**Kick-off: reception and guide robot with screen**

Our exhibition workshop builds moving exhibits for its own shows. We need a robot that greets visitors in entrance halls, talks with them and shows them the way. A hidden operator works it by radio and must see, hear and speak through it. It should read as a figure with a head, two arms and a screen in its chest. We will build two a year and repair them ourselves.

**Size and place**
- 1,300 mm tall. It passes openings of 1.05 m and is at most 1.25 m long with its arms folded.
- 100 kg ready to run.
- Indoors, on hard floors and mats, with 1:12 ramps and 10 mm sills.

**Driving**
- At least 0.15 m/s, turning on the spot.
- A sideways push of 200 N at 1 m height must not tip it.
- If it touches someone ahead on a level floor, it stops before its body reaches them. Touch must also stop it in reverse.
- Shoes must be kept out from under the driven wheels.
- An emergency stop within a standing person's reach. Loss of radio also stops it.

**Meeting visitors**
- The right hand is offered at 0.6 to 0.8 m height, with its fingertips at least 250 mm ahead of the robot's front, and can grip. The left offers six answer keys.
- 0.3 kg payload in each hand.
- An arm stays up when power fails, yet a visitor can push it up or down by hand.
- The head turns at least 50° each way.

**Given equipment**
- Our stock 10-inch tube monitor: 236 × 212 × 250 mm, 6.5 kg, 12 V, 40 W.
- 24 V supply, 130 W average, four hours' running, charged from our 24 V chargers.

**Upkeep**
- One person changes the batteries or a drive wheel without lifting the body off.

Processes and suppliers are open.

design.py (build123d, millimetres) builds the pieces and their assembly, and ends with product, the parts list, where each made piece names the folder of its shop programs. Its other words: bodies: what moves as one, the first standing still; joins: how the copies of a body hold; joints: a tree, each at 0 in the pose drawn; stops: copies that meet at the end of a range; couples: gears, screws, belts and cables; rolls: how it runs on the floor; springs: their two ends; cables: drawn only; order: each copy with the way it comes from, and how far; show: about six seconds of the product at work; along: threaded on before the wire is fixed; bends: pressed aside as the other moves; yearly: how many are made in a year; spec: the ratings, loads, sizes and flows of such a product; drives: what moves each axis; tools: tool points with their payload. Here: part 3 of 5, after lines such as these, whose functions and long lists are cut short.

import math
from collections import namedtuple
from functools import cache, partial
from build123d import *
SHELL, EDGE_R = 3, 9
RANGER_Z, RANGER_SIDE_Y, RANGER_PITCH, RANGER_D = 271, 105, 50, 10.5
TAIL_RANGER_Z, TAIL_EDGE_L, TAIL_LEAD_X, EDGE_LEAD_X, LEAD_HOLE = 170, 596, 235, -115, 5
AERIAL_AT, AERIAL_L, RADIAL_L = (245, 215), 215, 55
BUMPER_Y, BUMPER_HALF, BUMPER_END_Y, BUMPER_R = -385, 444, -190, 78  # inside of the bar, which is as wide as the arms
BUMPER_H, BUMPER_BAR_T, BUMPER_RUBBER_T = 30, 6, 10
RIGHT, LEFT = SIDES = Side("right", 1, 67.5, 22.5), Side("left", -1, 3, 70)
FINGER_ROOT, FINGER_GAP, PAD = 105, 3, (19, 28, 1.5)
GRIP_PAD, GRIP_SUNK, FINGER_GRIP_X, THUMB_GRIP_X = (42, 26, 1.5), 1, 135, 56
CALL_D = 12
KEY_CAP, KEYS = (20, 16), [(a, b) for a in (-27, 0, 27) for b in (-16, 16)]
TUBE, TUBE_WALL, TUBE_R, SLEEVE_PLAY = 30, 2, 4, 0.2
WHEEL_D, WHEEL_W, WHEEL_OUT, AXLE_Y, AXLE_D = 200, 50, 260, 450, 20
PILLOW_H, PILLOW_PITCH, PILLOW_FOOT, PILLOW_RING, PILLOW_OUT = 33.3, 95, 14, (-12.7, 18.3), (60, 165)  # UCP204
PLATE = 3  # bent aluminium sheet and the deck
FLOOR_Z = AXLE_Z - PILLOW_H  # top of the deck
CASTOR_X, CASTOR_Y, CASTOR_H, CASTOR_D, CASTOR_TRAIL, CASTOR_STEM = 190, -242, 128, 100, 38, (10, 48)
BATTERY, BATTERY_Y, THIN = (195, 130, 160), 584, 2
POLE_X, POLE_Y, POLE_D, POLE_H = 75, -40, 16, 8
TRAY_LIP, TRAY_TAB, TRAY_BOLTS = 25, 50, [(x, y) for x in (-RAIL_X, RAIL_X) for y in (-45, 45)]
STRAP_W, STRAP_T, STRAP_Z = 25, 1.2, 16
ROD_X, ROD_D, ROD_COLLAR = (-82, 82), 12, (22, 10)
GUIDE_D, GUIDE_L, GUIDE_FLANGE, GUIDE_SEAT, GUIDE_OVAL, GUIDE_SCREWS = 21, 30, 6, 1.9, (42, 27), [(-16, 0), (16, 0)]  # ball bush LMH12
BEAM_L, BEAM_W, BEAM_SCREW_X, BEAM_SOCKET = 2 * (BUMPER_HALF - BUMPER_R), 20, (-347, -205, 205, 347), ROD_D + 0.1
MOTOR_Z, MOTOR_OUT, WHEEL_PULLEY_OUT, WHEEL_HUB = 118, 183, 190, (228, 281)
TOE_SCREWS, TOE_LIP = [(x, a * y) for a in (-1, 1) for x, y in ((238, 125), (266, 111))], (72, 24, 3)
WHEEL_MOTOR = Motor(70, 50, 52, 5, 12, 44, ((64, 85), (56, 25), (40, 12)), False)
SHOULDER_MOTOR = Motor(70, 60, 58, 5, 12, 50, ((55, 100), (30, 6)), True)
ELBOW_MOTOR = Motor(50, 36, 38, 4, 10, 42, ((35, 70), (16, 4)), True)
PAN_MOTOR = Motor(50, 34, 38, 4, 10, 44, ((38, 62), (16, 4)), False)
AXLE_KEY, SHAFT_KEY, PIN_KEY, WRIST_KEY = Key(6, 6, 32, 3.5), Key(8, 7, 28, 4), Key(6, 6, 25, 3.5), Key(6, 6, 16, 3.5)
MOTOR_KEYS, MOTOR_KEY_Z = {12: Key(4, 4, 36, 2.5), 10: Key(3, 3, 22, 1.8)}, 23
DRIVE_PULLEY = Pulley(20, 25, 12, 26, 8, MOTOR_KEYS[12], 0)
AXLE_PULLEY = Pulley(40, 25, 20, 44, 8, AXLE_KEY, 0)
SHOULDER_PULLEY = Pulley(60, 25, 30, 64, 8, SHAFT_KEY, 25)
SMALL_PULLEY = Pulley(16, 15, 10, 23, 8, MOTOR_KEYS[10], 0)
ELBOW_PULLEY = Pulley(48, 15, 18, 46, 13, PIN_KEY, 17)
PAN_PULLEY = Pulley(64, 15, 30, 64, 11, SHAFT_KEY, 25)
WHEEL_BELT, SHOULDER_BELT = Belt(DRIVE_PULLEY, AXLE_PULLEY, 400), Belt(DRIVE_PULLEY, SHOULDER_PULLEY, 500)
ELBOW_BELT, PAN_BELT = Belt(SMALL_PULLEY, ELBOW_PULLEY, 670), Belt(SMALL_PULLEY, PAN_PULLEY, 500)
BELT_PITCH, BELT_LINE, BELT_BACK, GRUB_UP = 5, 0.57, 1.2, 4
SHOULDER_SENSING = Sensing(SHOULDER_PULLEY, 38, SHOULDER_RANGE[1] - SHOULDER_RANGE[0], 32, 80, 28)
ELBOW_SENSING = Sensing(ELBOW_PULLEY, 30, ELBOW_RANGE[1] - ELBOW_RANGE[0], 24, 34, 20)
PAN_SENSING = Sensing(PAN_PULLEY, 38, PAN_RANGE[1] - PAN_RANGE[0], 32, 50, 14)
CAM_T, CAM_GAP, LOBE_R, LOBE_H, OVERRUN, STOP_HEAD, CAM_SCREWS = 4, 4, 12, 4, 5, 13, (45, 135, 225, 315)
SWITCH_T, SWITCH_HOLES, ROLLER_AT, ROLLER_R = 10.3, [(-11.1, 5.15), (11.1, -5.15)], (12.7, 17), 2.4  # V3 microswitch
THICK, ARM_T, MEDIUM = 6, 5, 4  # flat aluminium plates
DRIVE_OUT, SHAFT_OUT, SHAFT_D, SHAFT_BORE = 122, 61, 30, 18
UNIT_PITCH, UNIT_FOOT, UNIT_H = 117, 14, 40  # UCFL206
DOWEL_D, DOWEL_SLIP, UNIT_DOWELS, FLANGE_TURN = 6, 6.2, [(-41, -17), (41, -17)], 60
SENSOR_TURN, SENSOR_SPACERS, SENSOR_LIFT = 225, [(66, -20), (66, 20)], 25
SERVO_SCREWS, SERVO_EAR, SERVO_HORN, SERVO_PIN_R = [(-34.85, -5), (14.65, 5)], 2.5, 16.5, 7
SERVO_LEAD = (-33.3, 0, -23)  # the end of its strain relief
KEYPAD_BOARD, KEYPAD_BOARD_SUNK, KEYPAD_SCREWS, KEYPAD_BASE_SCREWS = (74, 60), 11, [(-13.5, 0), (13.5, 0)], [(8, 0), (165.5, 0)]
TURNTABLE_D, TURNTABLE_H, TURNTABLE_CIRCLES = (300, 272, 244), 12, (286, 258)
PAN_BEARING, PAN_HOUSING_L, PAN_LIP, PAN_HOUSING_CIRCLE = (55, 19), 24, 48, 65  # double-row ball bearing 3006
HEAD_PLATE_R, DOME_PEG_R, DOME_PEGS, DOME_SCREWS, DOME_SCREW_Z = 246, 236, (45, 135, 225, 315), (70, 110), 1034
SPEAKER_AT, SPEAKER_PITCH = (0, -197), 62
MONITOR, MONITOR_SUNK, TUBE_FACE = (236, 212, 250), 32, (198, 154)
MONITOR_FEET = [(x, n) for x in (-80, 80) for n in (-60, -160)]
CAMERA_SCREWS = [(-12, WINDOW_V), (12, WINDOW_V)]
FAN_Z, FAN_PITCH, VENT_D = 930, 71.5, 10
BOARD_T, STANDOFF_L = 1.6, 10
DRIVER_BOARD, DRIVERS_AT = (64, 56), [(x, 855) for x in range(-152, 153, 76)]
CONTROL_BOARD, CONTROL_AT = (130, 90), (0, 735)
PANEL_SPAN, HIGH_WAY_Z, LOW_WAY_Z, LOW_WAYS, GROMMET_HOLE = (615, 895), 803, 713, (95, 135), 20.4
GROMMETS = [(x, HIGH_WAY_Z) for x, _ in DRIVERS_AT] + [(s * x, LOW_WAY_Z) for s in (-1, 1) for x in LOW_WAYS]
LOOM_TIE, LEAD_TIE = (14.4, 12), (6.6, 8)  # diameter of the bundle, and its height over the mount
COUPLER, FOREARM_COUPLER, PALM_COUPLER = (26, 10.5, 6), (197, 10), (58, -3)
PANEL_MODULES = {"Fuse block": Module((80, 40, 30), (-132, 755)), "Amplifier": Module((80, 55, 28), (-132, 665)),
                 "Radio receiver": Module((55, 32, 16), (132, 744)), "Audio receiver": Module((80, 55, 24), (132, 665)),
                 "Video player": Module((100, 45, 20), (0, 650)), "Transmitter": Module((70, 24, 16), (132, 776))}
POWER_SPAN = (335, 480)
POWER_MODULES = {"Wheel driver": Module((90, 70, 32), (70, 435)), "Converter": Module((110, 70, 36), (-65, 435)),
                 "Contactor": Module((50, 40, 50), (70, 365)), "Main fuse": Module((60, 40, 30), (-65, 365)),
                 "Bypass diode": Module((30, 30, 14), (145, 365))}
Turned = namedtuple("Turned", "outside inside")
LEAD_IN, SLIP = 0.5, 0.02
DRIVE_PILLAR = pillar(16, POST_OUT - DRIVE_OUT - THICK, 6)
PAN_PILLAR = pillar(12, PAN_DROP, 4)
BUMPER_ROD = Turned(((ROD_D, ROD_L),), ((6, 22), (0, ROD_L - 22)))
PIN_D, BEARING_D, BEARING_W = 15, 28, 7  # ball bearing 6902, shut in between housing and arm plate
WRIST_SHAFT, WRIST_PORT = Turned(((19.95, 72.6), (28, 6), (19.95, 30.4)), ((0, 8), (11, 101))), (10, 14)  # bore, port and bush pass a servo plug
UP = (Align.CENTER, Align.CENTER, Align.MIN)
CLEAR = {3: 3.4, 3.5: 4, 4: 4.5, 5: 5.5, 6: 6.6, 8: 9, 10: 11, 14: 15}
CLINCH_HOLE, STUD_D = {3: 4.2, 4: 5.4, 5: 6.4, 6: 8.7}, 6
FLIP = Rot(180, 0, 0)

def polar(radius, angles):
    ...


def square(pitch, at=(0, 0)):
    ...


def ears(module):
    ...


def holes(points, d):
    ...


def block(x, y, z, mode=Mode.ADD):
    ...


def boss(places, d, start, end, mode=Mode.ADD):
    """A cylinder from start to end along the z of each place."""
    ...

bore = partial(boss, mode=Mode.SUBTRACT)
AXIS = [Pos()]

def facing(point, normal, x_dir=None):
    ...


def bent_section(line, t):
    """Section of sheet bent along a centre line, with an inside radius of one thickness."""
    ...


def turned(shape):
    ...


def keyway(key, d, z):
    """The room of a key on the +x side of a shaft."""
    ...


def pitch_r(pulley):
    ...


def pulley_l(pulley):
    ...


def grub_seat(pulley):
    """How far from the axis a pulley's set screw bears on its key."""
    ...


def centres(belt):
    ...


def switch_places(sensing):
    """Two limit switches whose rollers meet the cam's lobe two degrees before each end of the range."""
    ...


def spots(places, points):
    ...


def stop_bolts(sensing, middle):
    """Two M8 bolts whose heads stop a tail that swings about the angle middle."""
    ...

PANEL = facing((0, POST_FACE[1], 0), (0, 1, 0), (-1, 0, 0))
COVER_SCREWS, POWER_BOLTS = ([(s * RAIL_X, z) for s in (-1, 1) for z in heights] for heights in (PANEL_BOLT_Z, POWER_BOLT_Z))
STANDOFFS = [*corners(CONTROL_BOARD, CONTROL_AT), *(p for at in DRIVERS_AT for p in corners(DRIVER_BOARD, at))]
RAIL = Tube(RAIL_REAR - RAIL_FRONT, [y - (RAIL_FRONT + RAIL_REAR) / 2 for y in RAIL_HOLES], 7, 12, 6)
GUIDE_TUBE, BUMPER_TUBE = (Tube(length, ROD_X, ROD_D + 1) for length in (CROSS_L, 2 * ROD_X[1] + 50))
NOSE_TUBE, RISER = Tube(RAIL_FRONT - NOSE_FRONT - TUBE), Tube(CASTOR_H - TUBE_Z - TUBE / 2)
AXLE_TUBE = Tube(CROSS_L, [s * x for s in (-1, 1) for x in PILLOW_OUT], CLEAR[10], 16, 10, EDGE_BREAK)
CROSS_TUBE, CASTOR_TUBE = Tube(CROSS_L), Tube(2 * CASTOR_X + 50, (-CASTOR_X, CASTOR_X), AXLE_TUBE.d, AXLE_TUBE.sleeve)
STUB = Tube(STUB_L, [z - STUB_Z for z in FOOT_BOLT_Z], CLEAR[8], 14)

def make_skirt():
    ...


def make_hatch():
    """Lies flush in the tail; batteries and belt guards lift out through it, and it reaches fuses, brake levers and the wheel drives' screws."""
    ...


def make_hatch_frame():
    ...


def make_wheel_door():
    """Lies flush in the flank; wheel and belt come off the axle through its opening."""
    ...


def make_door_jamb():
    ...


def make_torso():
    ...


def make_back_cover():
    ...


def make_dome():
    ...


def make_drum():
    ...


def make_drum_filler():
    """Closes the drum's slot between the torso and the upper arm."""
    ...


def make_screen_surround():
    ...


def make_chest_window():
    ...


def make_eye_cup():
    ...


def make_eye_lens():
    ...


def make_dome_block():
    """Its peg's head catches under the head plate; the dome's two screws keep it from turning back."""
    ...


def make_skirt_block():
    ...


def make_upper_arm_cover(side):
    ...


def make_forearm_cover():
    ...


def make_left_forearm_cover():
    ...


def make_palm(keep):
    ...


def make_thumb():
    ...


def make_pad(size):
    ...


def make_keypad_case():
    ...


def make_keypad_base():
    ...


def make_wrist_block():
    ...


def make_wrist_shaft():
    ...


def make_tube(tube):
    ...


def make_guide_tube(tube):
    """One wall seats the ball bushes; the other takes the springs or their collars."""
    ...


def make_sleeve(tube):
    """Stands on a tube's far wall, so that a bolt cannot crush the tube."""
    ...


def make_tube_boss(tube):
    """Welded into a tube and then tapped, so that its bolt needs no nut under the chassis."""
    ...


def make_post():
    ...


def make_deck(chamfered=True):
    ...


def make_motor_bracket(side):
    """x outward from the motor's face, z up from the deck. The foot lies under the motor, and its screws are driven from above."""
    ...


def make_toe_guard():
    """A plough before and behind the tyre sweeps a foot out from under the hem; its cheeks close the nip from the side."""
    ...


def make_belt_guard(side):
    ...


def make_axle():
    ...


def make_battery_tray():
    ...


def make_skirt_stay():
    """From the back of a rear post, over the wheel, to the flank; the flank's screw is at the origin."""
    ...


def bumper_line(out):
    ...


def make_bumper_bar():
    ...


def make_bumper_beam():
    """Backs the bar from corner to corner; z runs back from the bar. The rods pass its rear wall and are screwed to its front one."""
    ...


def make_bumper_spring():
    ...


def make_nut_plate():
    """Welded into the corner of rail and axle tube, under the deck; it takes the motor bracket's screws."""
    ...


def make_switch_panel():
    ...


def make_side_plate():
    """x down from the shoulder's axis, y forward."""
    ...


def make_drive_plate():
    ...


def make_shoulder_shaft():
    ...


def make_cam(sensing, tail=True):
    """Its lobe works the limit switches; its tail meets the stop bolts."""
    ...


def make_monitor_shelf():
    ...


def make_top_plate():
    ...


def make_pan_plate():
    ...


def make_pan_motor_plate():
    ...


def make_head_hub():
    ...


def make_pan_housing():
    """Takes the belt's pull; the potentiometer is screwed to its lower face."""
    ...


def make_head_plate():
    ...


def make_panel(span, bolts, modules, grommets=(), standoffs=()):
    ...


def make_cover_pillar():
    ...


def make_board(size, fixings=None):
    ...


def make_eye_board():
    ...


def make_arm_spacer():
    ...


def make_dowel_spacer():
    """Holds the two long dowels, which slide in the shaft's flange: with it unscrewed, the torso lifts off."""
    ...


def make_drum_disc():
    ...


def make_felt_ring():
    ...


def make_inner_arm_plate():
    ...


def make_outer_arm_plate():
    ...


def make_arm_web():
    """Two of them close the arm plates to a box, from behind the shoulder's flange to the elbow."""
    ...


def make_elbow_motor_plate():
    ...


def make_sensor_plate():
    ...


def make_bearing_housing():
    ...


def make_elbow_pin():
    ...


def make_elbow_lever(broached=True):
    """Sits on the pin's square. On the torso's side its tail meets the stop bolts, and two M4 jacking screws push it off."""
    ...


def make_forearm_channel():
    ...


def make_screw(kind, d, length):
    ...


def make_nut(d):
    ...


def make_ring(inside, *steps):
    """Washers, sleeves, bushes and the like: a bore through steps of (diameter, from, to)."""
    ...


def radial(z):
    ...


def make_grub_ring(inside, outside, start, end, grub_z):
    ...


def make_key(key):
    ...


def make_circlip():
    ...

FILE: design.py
def make_rod_guide():
    with BuildPart() as guide:
        with BuildSketch():
            Circle(GUIDE_OVAL[0] / 2)
            Rectangle(GUIDE_OVAL[0] + 2, GUIDE_OVAL[1], mode=Mode.INTERSECT)
            holes(GUIDE_SCREWS, CLEAR[4])
        extrude(amount=GUIDE_FLANGE)
        boss(AXIS, GUIDE_D, GUIDE_FLANGE - GUIDE_L, 0)
        chamfer(guide.edges().sort_by(Axis.Z)[0], LEAD_IN)
        bore(GUIDE_SCREWS, 7.5, GUIDE_SEAT, GUIDE_FLANGE)
        bore(AXIS, ROD_D + 2 * SLIP, -GUIDE_L, GUIDE_FLANGE)
    return guide.part


def make_pillow_block():
    """x up, the shaft along z."""
    with BuildPart() as housing:
        block((-PILLOW_H, PILLOW_FOOT - PILLOW_H), (-63.5, 63.5), (-19, 19))
        fillet(housing.edges().filter_by(Axis.X), 11)
        with BuildSketch():
            Circle(31.7)
            Polygon((0, 31.7), (-26, 35), (-26, -35), (0, -31.7), align=None)
            holes(AXIS, 29.1)
        extrude(amount=12, both=True)
        bore([facing((0, s * PILLOW_PITCH / 2, 0), (-1, 0, 0)) for s in (-1, 1)], 13, 0, PILLOW_H)
    return housing.part


def make_flange_unit():
    with BuildPart() as housing:
        with BuildSketch():
            Circle(40)
            Polygon(*[(a * x, a * y) for a in (1, -1) for x, y in ((65, -14), (65, 14), (16.7, 36.3), (-16.7, 36.3))], align=None)
            with Locations(*polar(UNIT_PITCH / 2, (0, 180))):
                Circle(15.5)
            holes(polar(UNIT_PITCH / 2, (0, 180)), 16)
            holes(UNIT_DOWELS, DOWEL_D + 0.1)
        extrude(amount=UNIT_FOOT)
        boss(AXIS, 74, UNIT_FOOT, 31)
        bore(AXIS, 40.1, 0, 31)
    return housing.part


def make_castor_plate():
    with BuildPart() as plate:
        boss(AXIS, CASTOR_STEM[0], 0, CASTOR_STEM[1])
        boss(AXIS, 64, -7.9, 0)
        boss(AXIS, 12, -15.6, -3)  # king pin
        boss(AXIS, 22, -18, -15.6)
    return plate.part


CASTOR_AXLE = facing((0, CASTOR_TRAIL, CASTOR_D / 2 - CASTOR_H), (1, 0, 0))


def make_castor_fork():
    _, y, z = CASTOR_AXLE.position
    with BuildPart() as fork:
        with BuildSketch(Plane.YZ) as side:
            Polygon((-30, -13), (-30, -23), (y - 4, z - 16), (y + 16, z - 8), (30, -13), align=None)
            fillet(side.vertices().sort_by(Axis.Y)[:2], 9)
        extrude(amount=24.5, both=True)
        block((-22, 22), (-60, 80), (-120, -15.5), Mode.SUBTRACT)
        boss(AXIS, 62, -13, -8)
        bore(AXIS, 12.2, -16, 0)
        boss([CASTOR_AXLE], 10, -30, 30)
    return fork.part


def make_castor_wheel():
    with BuildPart() as wheel:
        Cylinder(CASTOR_D / 2, 32)
        fillet(wheel.edges().filter_by(GeomType.CIRCLE), 5)
        bore([Pos(), FLIP], 70, 8, 16)
        boss(AXIS, 22, -21.8, 21.8)
        bore(AXIS, 10.2, -22, 22)
    return wheel.part


def make_tyre():
    with BuildPart() as tyre:
        Cylinder(WHEEL_D / 2, WHEEL_W)
        fillet(tyre.edges().filter_by(GeomType.CIRCLE), 9)
        bore(AXIS, 160, -WHEEL_W, WHEEL_W)
    return tyre.part


def key_slot(key, d):
    block((0, d / 2 + key.h - key.depth + 0.3), (-key.w / 2, key.w / 2), (-100, 100), Mode.SUBTRACT)


def make_wheel_centre():
    with BuildPart() as centre:
        Cylinder(80, WHEEL_W)
        bore([Pos(), FLIP], 148, 4, WHEEL_W)
        bore(polar(50, range(0, 360, 60)), 30, -4, 4)
        boss(AXIS, 44, WHEEL_HUB[0] - WHEEL_OUT, WHEEL_HUB[1] - WHEEL_OUT)
        bore(AXIS, AXLE_D, -50, 50)
        key_slot(AXLE_KEY, AXLE_D)
    return centre.part


def make_motor(motor):
    with BuildPart() as case:
        with BuildSketch():
            RectangleRounded(motor.box, motor.box, 5)
        extrude(amount=-motor.depth)
        line, at = (facing((0, 0, -motor.depth / 2), (-1, 0, 0)), motor.box / 2) if motor.worm else (FLIP, motor.depth)
        for d, length in motor.cans:
            boss([line], d, at, at + length)
            at += length
        if motor is WHEEL_MOTOR:
            lever = [radial(-motor.depth - motor.cans[0][1] - motor.cans[1][1] / 2)]
            boss(lever, 6, 0, 95)
            boss(lever, 14, 95, 125)
        boss(AXIS, motor.shaft + 16, 0, 2)
        bore(AXIS, motor.shaft + 0.06, -20, 2)
        bore(square(motor.pitch), motor.thread, -12, 0)
    return case.part


def make_motor_shaft(motor):
    with BuildPart() as shaft:
        boss(AXIS, motor.shaft, -19.9, motor.reach)
        chamfer(shaft.edges().sort_by(Axis.Z)[-1], 0.4)
        add(keyway(MOTOR_KEYS[motor.shaft], motor.shaft, MOTOR_KEY_Z))  # the key that it is sold with
    return shaft.part


def make_pulley(pulley, limiter):
    tip, length = pitch_r(pulley) - BELT_LINE, pulley_l(pulley)
    with BuildPart() as wheel:
        with BuildSketch(Plane.XY.offset(pulley.hub_l + 1.5)):
            step = 360 / pulley.teeth
            Polygon(*[polar(r, [(k + a) * step])[0] for k in range(pulley.teeth) for r, a in ((tip, -0.18), (tip, 0.18), (tip - 2.1, 0.32), (tip - 2.1, 0.68))], align=None)
        extrude(amount=pulley.belt + 2)
        boss([(0, 0, pulley.hub_l), (0, 0, length - 1.5)], 2 * tip + 7, 0, 1.5)
        boss(AXIS, pulley.hub_d, 0, pulley.hub_l)
        for d, start, end in limiter:
            boss(AXIS, d, start, end)
        bore(AXIS, pulley.bore, 0, 100)
        bore([radial(GRUB_UP)], 5, 0, pulley.hub_d)
        key_slot(pulley.key, pulley.bore)
        if pulley.cam_r:
            bore(polar(pulley.cam_r, CAM_SCREWS), 5, 0, 10)
    return wheel.part


def make_belt(belt):
    """The large pulley at the origin, the small one along x."""
    span, small, large = centres(belt), pitch_r(belt.small), pitch_r(belt.large)
    lean = math.degrees(math.acos((large - small) / span))
    with BuildPart() as loop:
        with BuildSketch():
            for out, mode in ((BELT_BACK, Mode.ADD), (-BELT_LINE, Mode.SUBTRACT)):
                (a, b), (c, d) = polar(large + out, (lean, -lean)), spots([Pos(span, 0)], polar(small + out, (-lean, lean)))
                with BuildLine():
                    ThreePointArc(a, (-large - out, 0), b)
                    Line(b, c)
                    ThreePointArc(c, (span + small + out, 0), d)
                    Line(d, a)
                make_face(mode=mode)
            run = round(span * math.sin(math.radians(lean)))
            with Locations(*[Rot(0, 0, s * lean) * Pos(large - BELT_LINE - 0.8, -s * at) for s in (-1, 1) for at in range(17, run - 9, BELT_PITCH)]):
                Rectangle(2.2, 2.6)
        extrude(amount=belt.small.belt / 2, both=True)
    return loop.part


def make_pot_stator(sensing):
    with BuildPart() as stator:
        with BuildSketch():
            SlotCenterToCenter(2 * sensing.ear_r, 10, rotation=90)
            holes(polar(sensing.ear_r, (90, 270)), CLEAR[3])
        extrude(amount=2)
        boss(AXIS, 2 * sensing.ear_r - 12, 0, 6)
        bore(AXIS, sensing.pulley.bore + 6.2, 0, 6)
    return stator.part


def make_switch_lever():
    with BuildPart() as lever:
        with BuildSketch(Plane.XY.offset(3)):
            Polygon((-8, 1), (-7.5, 1), (-7.5, 8.6), (ROLLER_AT[0], ROLLER_AT[1] - 2), (ROLLER_AT[0], ROLLER_AT[1] - 1.5), (-8, 9), align=None)
            with Locations(ROLLER_AT):
                Circle(ROLLER_R)
                Circle(ROLLER_R - 0.6, mode=Mode.SUBTRACT)
        extrude(amount=SWITCH_T - 6)
    return lever.part


def make_switch():
    with BuildPart() as switch:
        with BuildSketch():
            RectangleRounded(27.8, 15.9, 1.5)
            holes(SWITCH_HOLES, 3.1)
        extrude(amount=SWITCH_T)
        for y in (-4, 2):
            block((-20, -13), (y, y + 0.5), (2.75, 7.55))  # terminals
        add(make_switch_lever(), mode=Mode.SUBTRACT)
    return switch.part


def make_servo_case():
    with BuildPart() as case:
        block((-30.3, 10.1), (-10, 10), (-26.7, 10))
        fillet(case.edges().filter_by(Axis.Z), 1.5)
        block((-37.35, 17.15), (-9, 9), (0, SERVO_EAR))
        block((SERVO_LEAD[0], -30), (-3, 3), (SERVO_LEAD[2] - 2, SERVO_LEAD[2] + 2))
        bore([(x, y) for x, _ in SERVO_SCREWS for y in (-5, 5)], 3.6, 0, SERVO_EAR)
        boss(AXIS, 13, 10, 11.6)
        bore(AXIS, 6, 4, 12)
    return case.part


def make_servo_horn():
    with BuildPart() as horn:
        boss(AXIS, 5.9, 4.1, SERVO_HORN)
        boss(AXIS, 20, SERVO_HORN - 3, SERVO_HORN)
        boss(polar(SERVO_PIN_R, (90, 270)), 3, SERVO_HORN, SERVO_HORN + 4)
    return horn.part


def make_turntable_ring(inner):
    outside, race, inside = TURNTABLE_D
    with BuildPart() as ring:
        if inner:
            add(make_ring(inside, (race - 0.2, 2, TURNTABLE_H)))
            bore(polar(TURNTABLE_CIRCLES[1] / 2, range(0, 360, 90)), 5, 0, TURNTABLE_H)
        else:
            add(make_ring(race, (outside, 0, TURNTABLE_H - 2)))
            bore(polar(TURNTABLE_CIRCLES[0] / 2, DOME_PEGS), 5, 0, TURNTABLE_H)
    return ring.part


def make_tie_mount(bundle, height):
    """An adhesive base and its cable tie, round a bundle that runs along x."""
    line = [facing((0, 0, height), (1, 0, 0))]
    with BuildPart() as mount:
        Box(19, 19, 2, align=UP)
        Box(8, 8, height - bundle / 2 - 0.3, align=UP)
        boss(line, bundle + 2.4, -1.8, 1.8)
        bore(line, bundle, -2, 2)
    return mount.part


POLES = [(-POLE_X, POLE_Y), (POLE_X, POLE_Y)]


def make_battery():
    with BuildPart() as battery:
        Box(*BATTERY, align=UP)
        fillet(battery.edges().filter_by(Axis.Z), 5)
        fillet(battery.edges().group_by(Axis.Z)[-1], 1.5)
        boss(POLES, POLE_D, BATTERY[2], BATTERY[2] + POLE_H)
        bore(POLES, 5, BATTERY[2] - 2, BATTERY[2] + POLE_H)
    return battery.part


def make_battery_strap():
    """Its ends are looped through the tray's lips and closed by slides."""
    side, top = (BATTERY[1] + STRAP_T) / 2, THIN + BATTERY[2] + STRAP_T / 2
    half = [(side, top), (side, STRAP_Z), (side + 5, STRAP_Z), (side + 5, 2 * TRAY_LIP)]
    with BuildPart() as strap:
        extrude(Plane.YZ * bent_section([(-y, z) for y, z in half[::-1]] + half, STRAP_T), amount=STRAP_W / 2, both=True)
        block((-16, 16), (-20, 20), (top, top + 8))  # buckle
        with Locations(*[(0, s * (side + 3), TRAY_LIP + 12) for s in (-1, 1)]):
            Box(STRAP_W + 6, 7, 14)
    return strap.part


def make_link_fuse():
    pitch = BATTERY[0] - 2 * POLE_X
    with BuildPart() as fuse:
        with BuildSketch():
            SlotCenterToCenter(pitch, 11)
            holes(polar(pitch / 2, (0, 180)), CLEAR[5])
        extrude(amount=1)
        Box(22, 14, 8)
    return fuse.part


def make_pole_boot():
    with BuildPart() as boot:
        boss(AXIS, POLE_D + 5, 0, POLE_H + 9)
        bore(AXIS, POLE_D - 0.4, 0, POLE_H + 7)
        block((0, POLE_D), (-6, 6), (POLE_H - 0.5, POLE_H + 7), Mode.SUBTRACT)
    return boot.part


def make_coupler():
    with BuildPart() as coupler:
        Box(*COUPLER, align=UP)
        chamfer(coupler.edges().group_by(Axis.Z)[-1], 0.8)
    return coupler.part


def make_module(module):
    length, width, height = module.size
    with BuildPart() as box:
        with BuildSketch():
            RectangleRounded(length + 22, min(width, 24), 3)
            holes(ears(module._replace(at=(0, 0))), CLEAR[3.5])
        extrude(amount=2)
        Box(length, width, height, align=UP)
        chamfer(box.edges().group_by(Axis.Z)[-1], 1.5)
        with Locations((0, 0, height)):  # its plug
            Box(length / 2, 10, 6, align=UP)
    return box.part


def make_monitor():
    """The screen's middle at the origin, looking along z."""
    width, height, depth = MONITOR
    with BuildPart() as monitor:
        with BuildSketch():
            RectangleRounded(width, height, 8)
        extrude(amount=-depth)
        with BuildSketch():
            RectangleRounded(*TUBE_FACE, 16)
        extrude(amount=-14, mode=Mode.SUBTRACT)
        add(make_picture_tube(), mode=Mode.SUBTRACT)
        bore([facing((x, -height / 2, n + MONITOR_SUNK), (0, 1, 0)) for x, n in MONITOR_FEET], 5, 0, 12)
    return monitor.part


def make_picture_tube():
    with BuildPart() as glass:
        with BuildSketch():
            RectangleRounded(*TUBE_FACE, 16)
        extrude(amount=-14)
        with Locations((0, 0, -800.5)):
            Sphere(800, rotation=(90, 0, 0), mode=Mode.INTERSECT)
        with BuildSketch(Plane.XY.offset(-14)):  # rim band
            RectangleRounded(TUBE_FACE[0] + 12, TUBE_FACE[1] + 12, 22)
        extrude(amount=-20)
    return glass.part

def make_camera():
    with BuildPart() as camera:
        Box(32, 32, 14, align=UP)
        boss(AXIS, 14, 14, 26)
        bore([(x, 0) for x, _ in CAMERA_SCREWS], 3, 0, 8)
    return camera.part


def make_ranger():
    with BuildPart() as ranger:
        block((-38, 38), (-13, 13), (-SHELL - 14, -SHELL))
        boss([(a * RANGER_PITCH / 2, 0) for a in (-1, 1)], RANGER_D - 0.4, -SHELL, -0.3)
    return ranger.part


def make_speaker():
    with BuildPart() as speaker:
        with BuildSketch():
            RectangleRounded(78, 78, 10)
            holes(square(SPEAKER_PITCH), CLEAR[3.5])
        extrude(amount=2)
        with Locations((0, 0, 2)):
            Cone(35, 20, 14, align=UP)
        boss(AXIS, 45, 16, 28)
        Cone(33, 10, 12, align=UP, mode=Mode.SUBTRACT)
    return speaker.part


def make_fan():
    with BuildPart() as fan:
        with BuildSketch():
            RectangleRounded(80, 80, 4)
            holes(AXIS, 76)
            holes(square(FAN_PITCH), 4.3)
            Circle(17)
        extrude(amount=25)
        with PolarLocations(27, 4):
            Box(24, 4, 3, align=UP)
        with Locations(*[Rot(0, 0, k * 360 / 7) * Pos(25, 0, 14) * Rot(40, 0, 0) for k in range(7)]):
            Box(22, 18, 1.2)
    return fan.part


def make_fan_guard():
    with BuildPart() as guard:
        with BuildSketch():
            RectangleRounded(80, 80, 4)
            holes(square(FAN_PITCH), CLEAR[4])
            for radius in (38, 30, 22, 14):
                Circle(radius, mode=Mode.SUBTRACT)
                Circle(radius - 6)
            for turn in (45, 135):
                Rectangle(80, 3, rotation=turn)
        extrude(amount=THIN)
    return guard.part


def make_aerial():
    with BuildPart() as aerial:
        for d, start, end in ((6, -13, 0), (12, 0, 8), (7, 8, 70), (12, 70, 88), (2.5, 88, AERIAL_L), (4.5, AERIAL_L - 5, AERIAL_L)):
            boss(AXIS, d, start, end)
        boss([Rot(0, 0, a) * radial(74) for a in (0, 120, 240)], 1.5, 0, RADIAL_L)
    return aerial.part


def make_control(*top):
    """A control for a 22 mm panel hole; top: steps of (diameter, from, to) above its collar."""
    return make_ring(0, (19, -36, -16), (22, -16, 0), (29.5, 0, 6), *top)


def make_keypad_key():
    with BuildPart() as key:
        Box(12, 12, 3.5, align=UP)
        boss(AXIS, 6.8, 3.5, 6)
        with BuildSketch(Plane.XY.offset(6)):
            RectangleRounded(KEY_CAP[1], KEY_CAP[0], 2)
        extrude(amount=KEYPAD_BOARD_SUNK - 3)
        chamfer(key.edges().group_by(Axis.Z)[-1], 1)
    return key.part


def make_bumper_rubber():
    out = BUMPER_BAR_T + BUMPER_RUBBER_T / 2
    with BuildPart() as strip:
        with BuildSketch(Plane.XZ.offset(-BUMPER_END_Y)) as section:
            with Locations((-BUMPER_HALF - out, 0)):
                Rectangle(BUMPER_RUBBER_T, BUMPER_H)
            fillet(section.vertices().sort_by(Axis.X)[:2], 8)
        sweep(path=bumper_line(out))
    return strip.part


def make_tail_edge():
    with BuildPart() as strip:
        Box(TAIL_EDGE_L, BUMPER_H, BUMPER_RUBBER_T, align=UP)
        fillet(strip.edges().filter_by(Axis.X).group_by(Axis.Z)[-1], 8)
    return strip.part


# ================================================================ list of pieces
CREAM, BLACK, ALU, STEEL = "#f2e4d2 paint", "#1b1b26 paint", "aluminium", "zinc steel"
SHEET_ALU, BAR_ALU, MILD, C45 = "aluminium 5052-H32", "aluminium 6061-T6", "mild steel S235", "steel C45"
PITCHES = {3: 0.5, 4: 0.7, 5: 0.8, 6: 1, 8: 1.25, 10: 1.5, 12: 0.75, 20: 1.5, 22: 1.5}
PIECES, MAKERS = {}, {}


def made(name, maker, material, finish):
    MAKERS[name] = maker
    PIECES[name] = {"folder": name.lower().replace(" ", "_"), "material": material, "finish": finish}


def bought(name, maker, sold_as, material=None, finish=None, grams=None, **more):
    MAKERS[name] = maker
    PIECES[name] = {k: v for k, v in {"bought": sold_as, "material": material, "finish": finish, "grams": grams, **more}.items() if v}


def threads(places, d, start, end, male=False):
    places = [p if isinstance(p, Location) else Pos(*p) for p in places]
    return [{"male": male, "d": d, "pitch": PITCHES[d], "from": (p * Pos(0, 0, start)).position, "to": (p * Pos(0, 0, end)).position} for p in places]


made("Skirt", make_skirt, "ABS", CREAM)
made("Hatch", make_hatch, "ABS", CREAM)
made("Hatch frame", make_hatch_frame, SHEET_ALU, ALU)
made("Wheel door", make_wheel_door, "ABS", CREAM)
made("Door jamb", make_door_jamb, SHEET_ALU, ALU)
made("Torso", make_torso, "ABS", CREAM)
made("Back cover", make_back_cover, "ABS", CREAM)
made("Dome", make_dome, "ABS", CREAM)
made("Shoulder drum", make_drum, "ABS", CREAM)
made("Drum filler", make_drum_filler, "PA12", CREAM)
made("Right upper arm cover", partial(make_upper_arm_cover, RIGHT), "PA12", CREAM)
made("Left upper arm cover", partial(make_upper_arm_cover, LEFT), "PA12", CREAM)
made("Forearm cover", make_forearm_cover, "PA12", CREAM)
made("Left forearm cover", make_left_forearm_cover, "PA12", CREAM)
made("Screen surround", make_screen_surround, "PA12", "#101014 paint")
made("Chest window", make_chest_window, "acrylic", "#1c1216 plastic")
made("Eye cup", make_eye_cup, "PA12", "#17443c paint")
made("Eye lens", make_eye_lens, "acrylic", "#23806c plastic")
made("Dome block", make_dome_block, "PA12", "black plastic")
made("Skirt block", make_skirt_block, "PA12", "white plastic")
made("Upper palm", partial(make_palm, Keep.TOP), "PA12", BLACK)
made("Lower palm", partial(make_palm, Keep.BOTTOM), "PA12", BLACK)
made("Thumb", make_thumb, "PA12", BLACK)
made("Finger pad", partial(make_pad, PAD), SHEET_ALU, ALU)
made("Grip pad", partial(make_pad, GRIP_PAD), "rubber NBR", "black rubber")
made("Keypad case", make_keypad_case, "PA12", BLACK)
made("Keypad base", make_keypad_base, "ABS", "black plastic")
made("Wrist block", make_wrist_block, "PA12", "white plastic")
made("Wrist shaft", make_wrist_shaft, BAR_ALU, ALU)
made("Rail", partial(make_tube, RAIL), MILD, "black paint")
made("Bumper tube", partial(make_guide_tube, BUMPER_TUBE), MILD, "black paint")
made("Guide tube", partial(make_guide_tube, GUIDE_TUBE), MILD, "black paint")
made("Nose tube", partial(make_tube, NOSE_TUBE), MILD, "black paint")
made("Riser", partial(make_tube, RISER), MILD, "black paint")
made("Castor tube", partial(make_tube, CASTOR_TUBE), MILD, "black paint")
made("Axle tube", partial(make_tube, AXLE_TUBE), MILD, "black paint")
made("Cross tube", partial(make_tube, CROSS_TUBE), MILD, "black paint")
made("Stub", partial(make_tube, STUB), MILD, "black paint")
made("Rail sleeve", partial(make_sleeve, RAIL), MILD, STEEL)
made("Rail boss", partial(make_tube_boss, RAIL), MILD, "black paint")
made("Axle tube boss", partial(make_tube_boss, AXLE_TUBE), MILD, "black paint")
made("Castor tube sleeve", partial(make_sleeve, CASTOR_TUBE), MILD, STEEL)
made("Stub sleeve", partial(make_sleeve, STUB), MILD, STEEL)
made("Post", make_post, "aluminium 6063-T6", ALU)
made("Deck", make_deck, SHEET_ALU, ALU)
made("Right motor bracket", partial(make_motor_bracket, RIGHT), MILD, STEEL)
made("Left motor bracket", partial(make_motor_bracket, LEFT), MILD, STEEL)
made("Toe guard", make_toe_guard, "PA12", "black plastic")
made("Toe lip", partial(make_pad, TOE_LIP), "rubber NBR", "black rubber")
made("Right belt guard", partial(make_belt_guard, RIGHT), "PA12", "white plastic")
made("Left belt guard", partial(make_belt_guard, LEFT), "PA12", "white plastic")
made("Axle", make_axle, C45, "blackened steel")
made("Battery tray", make_battery_tray, SHEET_ALU, ALU)
made("Skirt stay", make_skirt_stay, SHEET_ALU, ALU)
made("Bumper bar", make_bumper_bar, "aluminium 6063-T6", ALU)
made("Bumper beam", make_bumper_beam, MILD, "black paint")
made("Bumper rod", partial(turned, BUMPER_ROD), "hardened shaft steel", "steel")
made("Bumper spring", make_bumper_spring, "stainless steel 304", "stainless steel")
made("Nut plate", make_nut_plate, MILD, "black paint")
made("Switch panel", make_switch_panel, SHEET_ALU, ALU)
made("Side plate", make_side_plate, BAR_ALU, ALU)
made("Drive plate", make_drive_plate, BAR_ALU, ALU)
made("Drive pillar", partial(turned, DRIVE_PILLAR), BAR_ALU, ALU)
made("Shoulder shaft", make_shoulder_shaft, C45, "blackened steel")
made("Shoulder cam", partial(make_cam, SHOULDER_SENSING), MILD, STEEL)
made("Elbow cam", partial(make_cam, ELBOW_SENSING), MILD, STEEL)
made("Pan cam", partial(make_cam, PAN_SENSING), MILD, STEEL)
made("Monitor shelf", make_monitor_shelf, SHEET_ALU, ALU)
made("Top plate", make_top_plate, SHEET_ALU, ALU)
made("Pan plate", make_pan_plate, BAR_ALU, ALU)
made("Pan motor plate", make_pan_motor_plate, BAR_ALU, ALU)
made("Pan pillar", partial(turned, PAN_PILLAR), BAR_ALU, ALU)
made("Head hub", make_head_hub, BAR_ALU, ALU)
made("Pan housing", make_pan_housing, BAR_ALU, ALU)
made("Head plate", make_head_plate, SHEET_ALU, "black paint")
made("Electronics panel", partial(make_panel, PANEL_SPAN, COVER_SCREWS, PANEL_MODULES, GROMMETS, STANDOFFS), SHEET_ALU, ALU)
made("Power panel", partial(make_panel, POWER_SPAN, POWER_BOLTS, POWER_MODULES), SHEET_ALU, ALU)
made("Cover pillar", make_cover_pillar, BAR_ALU, ALU)
made("Controller board", partial(make_board, CONTROL_BOARD), "FR4", "green plastic")
made("Joint driver board", partial(make_board, DRIVER_BOARD), "FR4", "green plastic")
made("Keypad board", partial(make_board, KEYPAD_BOARD, KEYPAD_SCREWS), "FR4", "green plastic")
made("Eye board", make_eye_board, "FR4", "green plastic")
made("Arm spacer", make_arm_spacer, BAR_ALU, ALU)
made("Dowel spacer", make_dowel_spacer, BAR_ALU, ALU)
made("Drum disc", make_drum_disc, SHEET_ALU, ALU)
made("Felt ring", make_felt_ring, "felt", "dark grey felt")
made("Inner arm plate", make_inner_arm_plate, BAR_ALU, CREAM)
made("Outer arm plate", make_outer_arm_plate, BAR_ALU, ALU)
made("Arm web", make_arm_web, SHEET_ALU, ALU)
made("Elbow motor plate", make_elbow_motor_plate, BAR_ALU, ALU)
made("Sensor plate", make_sensor_plate, BAR_ALU, ALU)
made("Bearing housing", make_bearing_housing, BAR_ALU, ALU)
made("Elbow pin", make_elbow_pin, C45, "blackened steel")
made("Elbow lever", make_elbow_lever, "structural steel S355", STEEL)
made("Forearm channel", make_forearm_channel, SHEET_ALU, ALU)

for title, motor, sold, mass in (("Wheel", WHEEL_MOTOR, "DC gear motor 24 V 50 W, 75:1, 40 rpm, 7 N m, with spring brake, hand release lever and encoder", 2400),
                                 ("Shoulder", SHOULDER_MOTOR, "worm gear motor 24 V 30 W, 200:1, 15 rpm, 7 N m", 1350),
                                 ("Elbow", ELBOW_MOTOR, "worm gear motor 24 V 15 W, 150:1, 20 rpm, 2.8 N m", 430),
                                 ("Pan", PAN_MOTOR, "DC gear motor 24 V 10 W, 100:1, 30 rpm, 1 N m", 400)):
    bought(f"{title} motor", partial(make_motor, motor), sold, "steel", "dark grey paint", mass, threads=threads(square(motor.pitch), motor.thread, 0, -12))
    bought(f"{title} motor shaft", partial(make_motor_shaft, motor), sold, "steel", "steel")
# Slip torque in N m, above the loaded arm's 17 and 5 and under the motors' stall at 35 and 12, so a hand can always push an arm away.
LIMITERS = {"Shoulder": (24, ((64, 38, 42), (58, 42, 45), (48, 45, 52))), "Elbow": (9, ((54, 8, 10), (60, 10, 13)))}
for title, pulley, mass in (("Drive", DRIVE_PULLEY, 55), ("Axle", AXLE_PULLEY, 230), ("Small", SMALL_PULLEY, 28), ("Elbow", ELBOW_PULLEY, 380), ("Pan", PAN_PULLEY, 420), ("Shoulder", SHOULDER_PULLEY, 850)):
    slip, limiter = LIMITERS.get(title, (0, ()))
    sold = f"flanged timing pulley {pulley.teeth}-5M-{pulley.belt}, {pulley.teeth} teeth, keyed bore {pulley.bore}" + f", on a friction torque limiter set to {slip} N m" * bool(slip)
    taps = threads([radial(GRUB_UP)], 5, grub_seat(pulley), pulley.hub_d / 2) + threads(polar(pulley.cam_r, CAM_SCREWS) if pulley.cam_r else [], 5, 0, 10)
    bought(f"{title} pulley", partial(make_pulley, pulley, limiter), sold, "aluminium 6061", ALU, mass, threads=taps)
for title, belt in (("Wheel", WHEEL_BELT), ("Shoulder", SHOULDER_BELT), ("Elbow", ELBOW_BELT), ("Pan", PAN_BELT)):
    bought(f"{title} belt", partial(make_belt, belt), f"timing belt HTD 5M, {belt.small.belt} wide, endless, {belt.length} long", "rubber", "black rubber", round(belt.length * belt.small.belt / 295), flexible=True)
for title, key in (("Axle", AXLE_KEY), ("Shaft", SHAFT_KEY), ("Pin", PIN_KEY), ("Wrist", WRIST_KEY)):
    bought(f"{title} key", partial(make_key, key), f"parallel key DIN6885 A {key.w} x {key.h} x {key.length}", C45, "steel")
for title, sensing, tight in (("Large", SHOULDER_SENSING, 0.09), ("Small", ELBOW_SENSING, 0.04)):
    sold = f"hollow-shaft potentiometer 5k, push-on bore {sensing.pulley.bore}"
    bought(f"{title} potentiometer", partial(make_pot_stator, sensing), sold, "PBT", "blue plastic", 18)
    bought(f"{title} potentiometer rotor", partial(make_ring, sensing.pulley.bore - tight, (sensing.pulley.bore + 6, 0.5, 5.5)), sold, "PBT", "black plastic", 3)
for title, module, sold, mass in (
        ("Fuse block", PANEL_MODULES, "blade fuse block, 6 ways, 32 V", 110), ("Amplifier", PANEL_MODULES, "audio amplifier module 12 V 15 W", 130),
        ("Radio receiver", PANEL_MODULES, "radio control receiver 40 MHz, 8 channels, 5 V", 30), ("Audio receiver", PANEL_MODULES, "wireless audio receiver 12 V 2 W", 120),
        ("Video player", PANEL_MODULES, "video player module 12 V 5 W", 140), ("Wheel driver", POWER_MODULES, "two-channel DC motor driver 24 V 2 x 12 A, with encoder inputs, forward and reverse enable inputs and separately fed brake outputs", 250),
        ("Transmitter", PANEL_MODULES, "wireless sound and picture transmitter 2.4 GHz with microphone input and inner aerial, 12 V 1 W", 40),
        ("Bypass diode", POWER_MODULES, "power diode module 100 V 40 A, insulated base", 30),
        ("Converter", POWER_MODULES, "DC converter 24 V to 12 V 8 A and 6 V 5 A, with current limits and low-battery cut-off", 450), ("Contactor", POWER_MODULES, "DC contactor 24 V 50 A with auxiliary contact, coil 12 V 3 W", 220),
        ("Main fuse", POWER_MODULES, "fuse holder, 3 ways, with fuses 32 V 30 A, 10 A and 10 A", 80)):
    bought(title, partial(make_module, module[title]), sold, "ABS", "dark grey plastic", mass)
for title, sold, finish, top in (("Stop button", "emergency stop button 22 mm, 40 mm head, 1 NC, 24 V 3 A", "red plastic", ((20, 6, 18), (40, 18, 32))),
                                 ("Reset button", "push button 22 mm, 1 NO, 24 V 3 A", "blue plastic", ((20, 6, 10),)),
                                 ("Key switch", "key switch 22 mm, 24 V 10 A", "chrome", ((19, 6, 14),)),
                                 ("Charging socket", "charging socket 22 mm, 3 shrouded contacts (plus, minus, inhibit), 24 V 10 A", "chrome", ((24, 6, 12),))):
    bought(title, partial(make_control, *top), sold, "PA6", finish, 45, threads=threads(AXIS, 22, 0, -16, True))
bought("Panel nut", partial(make_nut, 22), "panel nut M22 x 1.5", "brass", "nickel", threads=threads(AXIS, 22, 0, 4))
bought("Call button", partial(make_ring, 0, (10, -20, -10), (CALL_D, -10, 0), (17, 0, 2), (9, 2, 3.5)), "push button 12 mm, 1 NO, 24 V 1 A", "brass", "chrome", 9, threads=threads(AXIS, CALL_D, 0, -10, True))
bought("Button nut", partial(make_nut, CALL_D), "panel nut M12 x 0.75", "brass", "nickel", threads=threads(AXIS, CALL_D, 0, 2.5))
bought("Hatch screw", partial(make_ring, 0, (4, -8, 0), (16, 0, 3.5)), "knurled thumb screw DIN653 M4 x 8", "steel", STEEL, threads=threads(AXIS, 4, 0, -8, True))
bought("Door screw", partial(make_screw, "Button screw", 4, 8), "ISO7380 M4x8", "steel", CREAM)
for title, length in (("Short", 16), ("Long", 60)):
    bought(f"{title} dowel", partial(turned, Turned(((DOWEL_D + 0.01, length),), ((0, length),))), f"ISO2338 {DOWEL_D}x{length}")
PILLOW, FLANGE_UNIT = "pillow block ball bearing UCP204, bore 20", "two-bolt flange ball bearing UCFL206, bore 30, with two dowel holes"
PILLOW_GRUB, UNIT_GRUB = 15.3, 35.5
bought("Pillow block", make_pillow_block, PILLOW, "cast iron", "green paint", 588)
bought("Pillow block ring", partial(make_grub_ring, AXLE_D, 29, *PILLOW_RING, PILLOW_GRUB), PILLOW, "steel", "steel", 72, threads=threads([radial(PILLOW_GRUB)], 5, 10, 14.5))
bought("Flange unit", make_flange_unit, FLANGE_UNIT, "cast iron", "green paint", 790)
bought("Flange unit ring", partial(make_grub_ring, SHAFT_D, 40, 2, UNIT_H, UNIT_GRUB), FLANGE_UNIT, "steel", "steel", 140, threads=threads([radial(UNIT_GRUB)], 5, 15, 20))
bought("Elbow bearing", partial(make_ring, 19.3, (BEARING_D, 0, BEARING_W)), "BEARING 6902")
bought("Elbow bearing ring", partial(make_ring, PIN_D, (19.2, 0, BEARING_W)), "BEARING 6902")
HUB_BEARING = "double-row angular contact ball bearing 3006-2RS, 30 x 55 x 19"
bought("Pan bearing", partial(make_ring, 42.1, (PAN_BEARING[0], 0, PAN_BEARING[1])), HUB_BEARING, "steel", "steel", 100)
bought("Pan bearing ring", partial(make_ring, SHAFT_D, (42, 0, PAN_BEARING[1])), HUB_BEARING, "steel", "steel", 65)
bought("Hub spacer", partial(make_ring, SHAFT_D + 0.1, (38, 0, THICK + CAM_GAP)), "bearing spacer ring 30 x 38 x 10", ALU, ALU)
bought("Circlip", make_circlip, "circlip DIN471 30 x 1.5", "spring steel", "blackened steel", flexible=True)
CASTOR, WHEEL = "swivel castor with M10 stem, 100 mm polyurethane wheel, 128 high, 100 kg", "drive wheel 200 x 50, rubber on aluminium, bore 20 H7 with keyway"
bought("Castor plate", make_castor_plate, CASTOR, "steel", STEEL, threads=threads(AXIS, CASTOR_STEM[0], 0, CASTOR_STEM[1], True))
bought("Castor fork", make_castor_fork, CASTOR, "steel", STEEL, 304)
bought("Castor wheel", make_castor_wheel, CASTOR, "rubber", "dark grey plastic", 198)
bought("Tyre", make_tyre, WHEEL, "rubber", "black rubber", 650)
bought("Wheel centre", make_wheel_centre, WHEEL, ALU, ALU, 850)
TURNTABLE, SERVO, SCREEN_UNIT = "turntable ball bearing ring 300 mm, aluminium", "hobby servo standard 60 g, 6 V, 180 deg, 2 N m, pin horn with detent overload clutch 1.2 N m", "colour video monitor, 10 inch picture tube, 12 V 40 W"
bought("Turntable outer ring", partial(make_turntable_ring, False), TURNTABLE, ALU, ALU, 360, threads=threads(polar(TURNTABLE_CIRCLES[0] / 2, DOME_PEGS), 5, 0, 10))
bought("Turntable inner ring", partial(make_turntable_ring, True), TURNTABLE, ALU, ALU, 320, threads=threads(polar(TURNTABLE_CIRCLES[1] / 2, range(0, 360, 90)), 5, 12, 2))
bought("Servo case", make_servo_case, SERVO, "PA6", "black plastic", 55)
bought("Servo horn", make_servo_horn, SERVO, ALU, ALU, 5)
bought("Monitor", make_monitor, SCREEN_UNIT, "steel", "#101014 paint", 4300,
       threads=threads([facing((x, -MONITOR[1] / 2, n + MONITOR_SUNK), (0, 1, 0)) for x, n in MONITOR_FEET], 5, 0, 12))
bought("Picture tube", make_picture_tube, SCREEN_UNIT, "glass", "#1d1626 plastic", 2200)
bought("Microswitch", make_switch, "lever microswitch V3, spring roller lever, NC, 5 A", "PBT", "black plastic", 7)
bought("Microswitch lever", make_switch_lever, "lever microswitch V3, spring roller lever, NC, 5 A", "stainless spring steel 301", "steel", 1, flexible=True)
bought("Battery", make_battery, "sealed lead battery 12 V 35 Ah", "ABS", "dark grey plastic", 11000, threads=threads(POLES, 5, BATTERY[2] + POLE_H, BATTERY[2] - 2))
bought("Battery strap", make_battery_strap, "battery strap, 25 mm webbing with plastic buckle", "fabric", "black fabric", 25, flexible=True)
bought("Link fuse", make_link_fuse, "bolt-down strip fuse 32 V 50 A", "copper", "tin", 10)
bought("Pole boot", make_pole_boot, "insulating battery terminal boot", "rubber", "red rubber", 4)
bought("Camera", make_camera, "board camera 32 x 32, 12 V 1 W", "ABS", "black plastic", 30, threads=threads([(x, 0) for x, _ in CAMERA_SCREWS], 3, 0, 8))
bought("Ranger", make_ranger, "ultrasonic range sensor 5 V, two transducers", "ABS", "#4a3f48 plastic", 25)
bought("Speaker", make_speaker, "full-range loudspeaker 78 x 78, 8 ohm, 10 W", "steel", "black paint", 220)
bought("Microphone", partial(make_ring, 0, (9.7, 0, 6.7)), "electret microphone 9.7 x 6.7", ALU, ALU, 1)
bought("Microphone holder", partial(make_ring, 9.5, (12.5, 0, 7)), "rubber holder for a 9.7 mm microphone capsule", "rubber", "black rubber")
bought("Fan", make_fan, "axial fan 80 x 80 x 25, 12 V 2 W", "PBT", "black plastic", 80)
bought("Fan guard", make_fan_guard, "finger guard 80 x 80, plastic", "PA6", "black plastic", 8)
bought("Aerial", make_aerial, "whip aerial with loading coil and three radials, M6 stud", "brass", "chrome", 35, threads=threads(AXIS, 6, 0, -13, True))
bought("Keypad key", make_keypad_key, "tactile key switch 12 x 12 with white cap 20 x 16", "ABS", "white plastic", 3)
EDGE = "safety edge switch, EPDM profile 30 x 10 with NC contact chain, opens at 20 N, 24 V 0.5 A"
bought("Bumper rubber", make_bumper_rubber, f"{EDGE}, 1245 long", "rubber EPDM", "#17172a rubber", 402)
bought("Tail edge", make_tail_edge, f"{EDGE}, {TAIL_EDGE_L} long", "rubber EPDM", "#17172a rubber", 191)
bought("Lead coupler", make_coupler, "keyed wire-to-wire connector, 3 ways, 3 A, in an adhesive clip", "PA6", "black plastic", 2)
bought("Lead bush", partial(make_ring, 8.6, (WRIST_PORT[0] - 0.1, -4.2, 0), (13, 0, 1)), "nylon cable bush for a 10 mm hole", "PA6", "white plastic")
bought("Edge lead bush", partial(make_ring, 3.4, (LEAD_HOLE - 0.1, -BEAM_W - BUMPER_BAR_T + 1, 0), (8, 0, 1)), "nylon cable bush for a 5 mm hole, 25 long", "PA6", "white plastic")
bought("Wrist bush", partial(make_ring, 20.04, (23, -15, 0), (30, 0, 1.5)), "flanged plain bush 20 x 23 x 16.5, flange 30, plastic", "PA6", "dark grey plastic")
bought("Rod guide", make_rod_guide, "linear ball bush LMH12, 12 x 21 x 30, oval flange, 410 N", "bearing steel", "steel", 60)
bought("Rod collar", partial(make_grub_ring, ROD_D, ROD_COLLAR[0], 0, ROD_COLLAR[1], 5), "set collar 12 x 22 x 10", "steel", STEEL, threads=threads([radial(5)], 5, ROD_D / 2, ROD_COLLAR[0] / 2))
bought("Wrist collar", partial(make_grub_ring, 20, 32, 0, 8, 4), "slim set collar 20 x 32 x 8", ALU, ALU, threads=threads([radial(4)], 5, 10, 16))
bought("Sensor spacer", partial(make_ring, 4.3, (10, 0, SENSOR_LIFT)), "aluminium spacer 10 x 4.3 x 25", ALU, ALU)
bought("Grommet", partial(make_ring, 16, (25, 0, 2), (20, -9, 0)), "threaded nylon grommet bush M20 x 1.5, bore 16", "PA6", "black plastic", threads=threads(AXIS, 20, 0, -9, True))
bought("Grommet nut", partial(make_nut, 20), "nylon lock nut M20 x 1.5", "PA6", "black plastic", threads=threads(AXIS, 20, 0, 5))
for title, tie in (("Loom", LOOM_TIE), ("Lead", LEAD_TIE)):
    bought(f"{title} tie", partial(make_tie_mount, *tie), f"adhesive mount 19 x 19 with cable tie 3.6 x {140 if tie is LOOM_TIE else 100}", "PA6", "white plastic", 2)
bought("Stud", partial(make_ring, 0, (STUD_D, 0, 12)), "STUD M6x12")
bought("Standoff", partial(make_ring, 3, (CLINCH_HOLE[3], 0, STANDOFF_L)), "STANDOFF M3x10")
bought("Clinch nut M4", partial(make_ring, 4, (CLINCH_HOLE[4], -0.9, 0), (7.9, 0, 2)), "CLINCH M4")
bought("Clinch nut M5", partial(make_ring, 5, (CLINCH_HOLE[5], -0.9, 0), (8.7, 0, 2)), "CLINCH M5")
bought("Clinch nut M6", partial(make_ring, 6, (CLINCH_HOLE[6], -0.9, 0), (11, 0, 4)), "CLINCH M6")
WASHERS = {5: (5.3, 20, 1.5, "penny washer M5 x 20 x 1.5"), 6: (6.4, 12, 1.6, "ISO7089 M6"), 8: (8.4, 23, 4, "thick washer DIN6340 M8"), 10: (10.5, 20, 2, "ISO7089 M10")}
for size, (hole, outside, thickness, sold) in WASHERS.items():
    bought(f"Washer M{size}", partial(make_ring, hole, (outside, 0, thickness)), sold, "steel", STEEL)
for size in (4, 5, 6, 8, 10, 14):
    bought(f"Nut M{size}", partial(make_nut, size), f"ISO10511 M{size}")
STANDARDS = {"Cap screw": "ISO4762 M", "Button screw": "ISO7380 M", "Sunk screw": "ISO10642 M", "Hex bolt": "ISO4017 M", "Set screw": "ISO4026 M", "Tapping screw": "TAPPING "}


def screw(kind, d, length):
    name = f"{kind} {'M' * (kind != 'Tapping screw')}{d}x{length}"
    bought(name, partial(make_screw, kind, d, length), f"{STANDARDS[kind]}{d}x{length}")
    return name, d, length


cap, button, sunk, hexagon, tapping = (partial(screw, kind) for kind in ("Cap screw", "Button screw", "Sunk screw", "Hex bolt", "Tapping screw"))

# ================================================================ assembly
# Nuts on bolts and studs are lock nuts; set screws and the drives' screws in tapped holes get medium thread locker.
PLACES, BODIES, JOINS, JOINTS, COUPLES, DRIVES, PRESSED = {}, {"frame": []}, [], [], [], [], []
ABOVE, BELOW, FRONT, REAR = Vector(0, 0, 1), Vector(0, 0, -1), Vector(0, -1, 0), Vector(0, 1, 0)


def normal(place):
    return Plane(place).z_dir


def copy_of(piece, place, body):
    PLACES.setdefault(piece, []).append(place)
    BODIES.setdefault(body, []).append(name := f"{piece}-{len(PLACES[piece])}")
    return name


def join(names, other, how):
    JOINS.extend([name, other, how] for name in names)


def hinge(name, on, moves, place, limits=None, drawn=0, after=None):
    JOINTS.append({"name": name, "type": "hinge", "on": on, "moves": moves, "at": place.position, "axis": normal(place)})
    if limits:
        JOINTS[-1]["range"] = [limit - drawn for limit in limits]
    if after:
        JOINTS[-1]["after"] = after


def freed_by(joint, drawn, free):
    """The arm's other joint, if that must move first."""
    return {joint: free - drawn} if drawn < free else None


class Bench:
    """A run of assembly steps. A copy comes in along its own z, unless a way is given."""

    def __init__(self, body="frame"):
        self.steps, self.body = [], body

    def put(self, piece, places, way=None, travel=40, body=None):
        names, ways = [], {}
        for place in places if isinstance(places, list) else [places]:
            names.append(copy_of(piece, place, body or self.body))
            ways.setdefault(tuple(round(v, 6) + 0.0 for v in (normal(place) if way is None else way)), []).append(names[-1])
        self.steps += [{"put": some, "from": along, "travel": travel} for along, some in ways.items()]
        return names if isinstance(places, list) else names[0]

    def unit(self, parts, way, travel=60):
        """The parts of one bought unit, each as (piece, place, body)."""
        names = [copy_of(piece, place, body or self.body) for piece, place, body in parts]
        self.steps.append({"put": names, "from": way, "travel": travel})
        return names

    def lay(self, piece, place):
        """A belt or strap, which goes on slack."""
        self.steps.append({"put": [name := copy_of(piece, place, self.body)], "in_place": "threaded"})
        return name

    def take(self, name, other, way, travel, **more):
        self.steps += [{"group": name, "steps": other.steps}, {"put": ["@" + name], "from": way, "travel": travel, **more}]

    def hook(self, name, other, *path):
        self.steps += [{"group": name, "steps": other.steps}, {"put": ["@" + name], "path": path}]

    def fasten(self, fastener, places, grip=0, washer=False, body=None, nut_travel=0):
        """Screws at places on the work; with a grip, nuts on its far side."""
        name, d, length = fastener
        if washer:
            self.put(f"Washer M{d}", places, travel=10, body=body)
        self.put(name, [p * Pos(0, 0, WASHERS[d][2] if washer else 0) for p in places], travel=length + 2, body=body)
        if grip:
            self.put(f"Nut M{d}", [p * Pos(0, 0, -grip) * FLIP for p in places], travel=nut_travel or length - grip + 2, body=body)

    def grub(self, hub, z, seat, body, travel=7):
        self.put(screw("Set screw", 5, 5)[0], hub * radial(z) * Pos(0, 0, seat + 5), travel=travel, body=body)

    def motor(self, title, motor, place, wall, rotor):
        names = self.unit([(f"{title} motor", place, None), (f"{title} motor shaft", place, rotor)], -normal(place), motor.reach + 5)
        self.fasten(cap(motor.thread, 16 if wall == THICK else 12), spread(place, square(motor.pitch), wall))
        hinge(rotor, self.body, rotor, place)
        return names

    def pulley(self, title, pulley, place, body, way=None):
        name = self.put(f"{title} pulley", place, way, 100, body)
        self.grub(place, GRUB_UP, grub_seat(pulley), body)
        return name

    def switch(self, place, way, pressed_by):
        PRESSED.append([self.unit([("Microswitch", place, None), ("Microswitch lever", place, None)], way, 30)[1], pressed_by])

    def limits(self, title, sensing, face, stops=True):
        """Limit switches and stop bolts on a plate's face, for the cam that goes on next."""
        switches = switch_places(sensing)
        for place in switches:
            self.switch(face * place, normal(face), f"{title} cam-{len(PLACES.get(title + ' cam', [])) + 1}")
        self.fasten(cap(3, 16), spread(face, spots(switches, SWITCH_HOLES), SWITCH_T))
        if stops:
            self.fasten(cap(8, 20), spread(face, stop_bolts(sensing, 180)), THICK)

    def potentiometer(self, title, sensing, face, body, travel=20):
        names = self.unit([(f"{title} potentiometer", face, None), (f"{title} potentiometer rotor", face, body)], normal(face), travel)
        self.fasten(cap(3, 5), spread(face, polar(sensing.ear_r, (90, 270)), 2))
        return names[1]


def spread(place, points, z=0):
    return [place * Pos(*p, z) for p in points]


def beside(frame, side, out, turn=0, inward=False):
    """A place on one side of the robot, with z pointing outward or inward."""
    place = frame * Pos(0, 0, side.sign * out) * Rot(0, 0, turn)
    return place * FLIP if (side is LEFT) != inward else place


def cam_and_pulley(title, sensing, face, body):
    """The joint's large pulley with its cam screwed on, standing off the plate's face."""
    bench, hub = Bench(body), face * Pos(0, 0, CAM_GAP + CAM_T)
    name = bench.put(f"{title} pulley", hub)
    bench.put(f"{title} cam", face * Pos(0, 0, CAM_GAP), -normal(face))
    bench.fasten(button(5, 12), spread(face * Pos(0, 0, CAM_GAP) * FLIP, polar(sensing.pulley.cam_r, CAM_SCREWS)))
    return bench, name, hub


def belt_drive(joint, rotor, motor, pulleys, belt, rated, peak, speed, brake=False):
    COUPLES.append({"follows": rotor, "drive": joint, "between": pulleys, "belt": belt})
    DRIVES.append({"joint": joint, "by": motor, "rated": rated, "peak": peak, "speed": speed, "brake": brake})

def grommets(bench, points):
    bench.put("Grommet", spread(PANEL, points, PLATE))
    bench.put("Grommet nut", [p * FLIP for p in spread(PANEL, points)])


def modules(bench, face, table):
    for title, module in table.items():
        bench.put(title, face * Pos(*module.at))
    bench.fasten(tapping(3.5, 9.5), spread(face, [p for module in table.values() for p in ears(module)], 2))


FLOOR = Pos(0, 0, FLOOR_Z)
THROUGH = PLATE + TUBE  # grip of a bolt through deck and tube
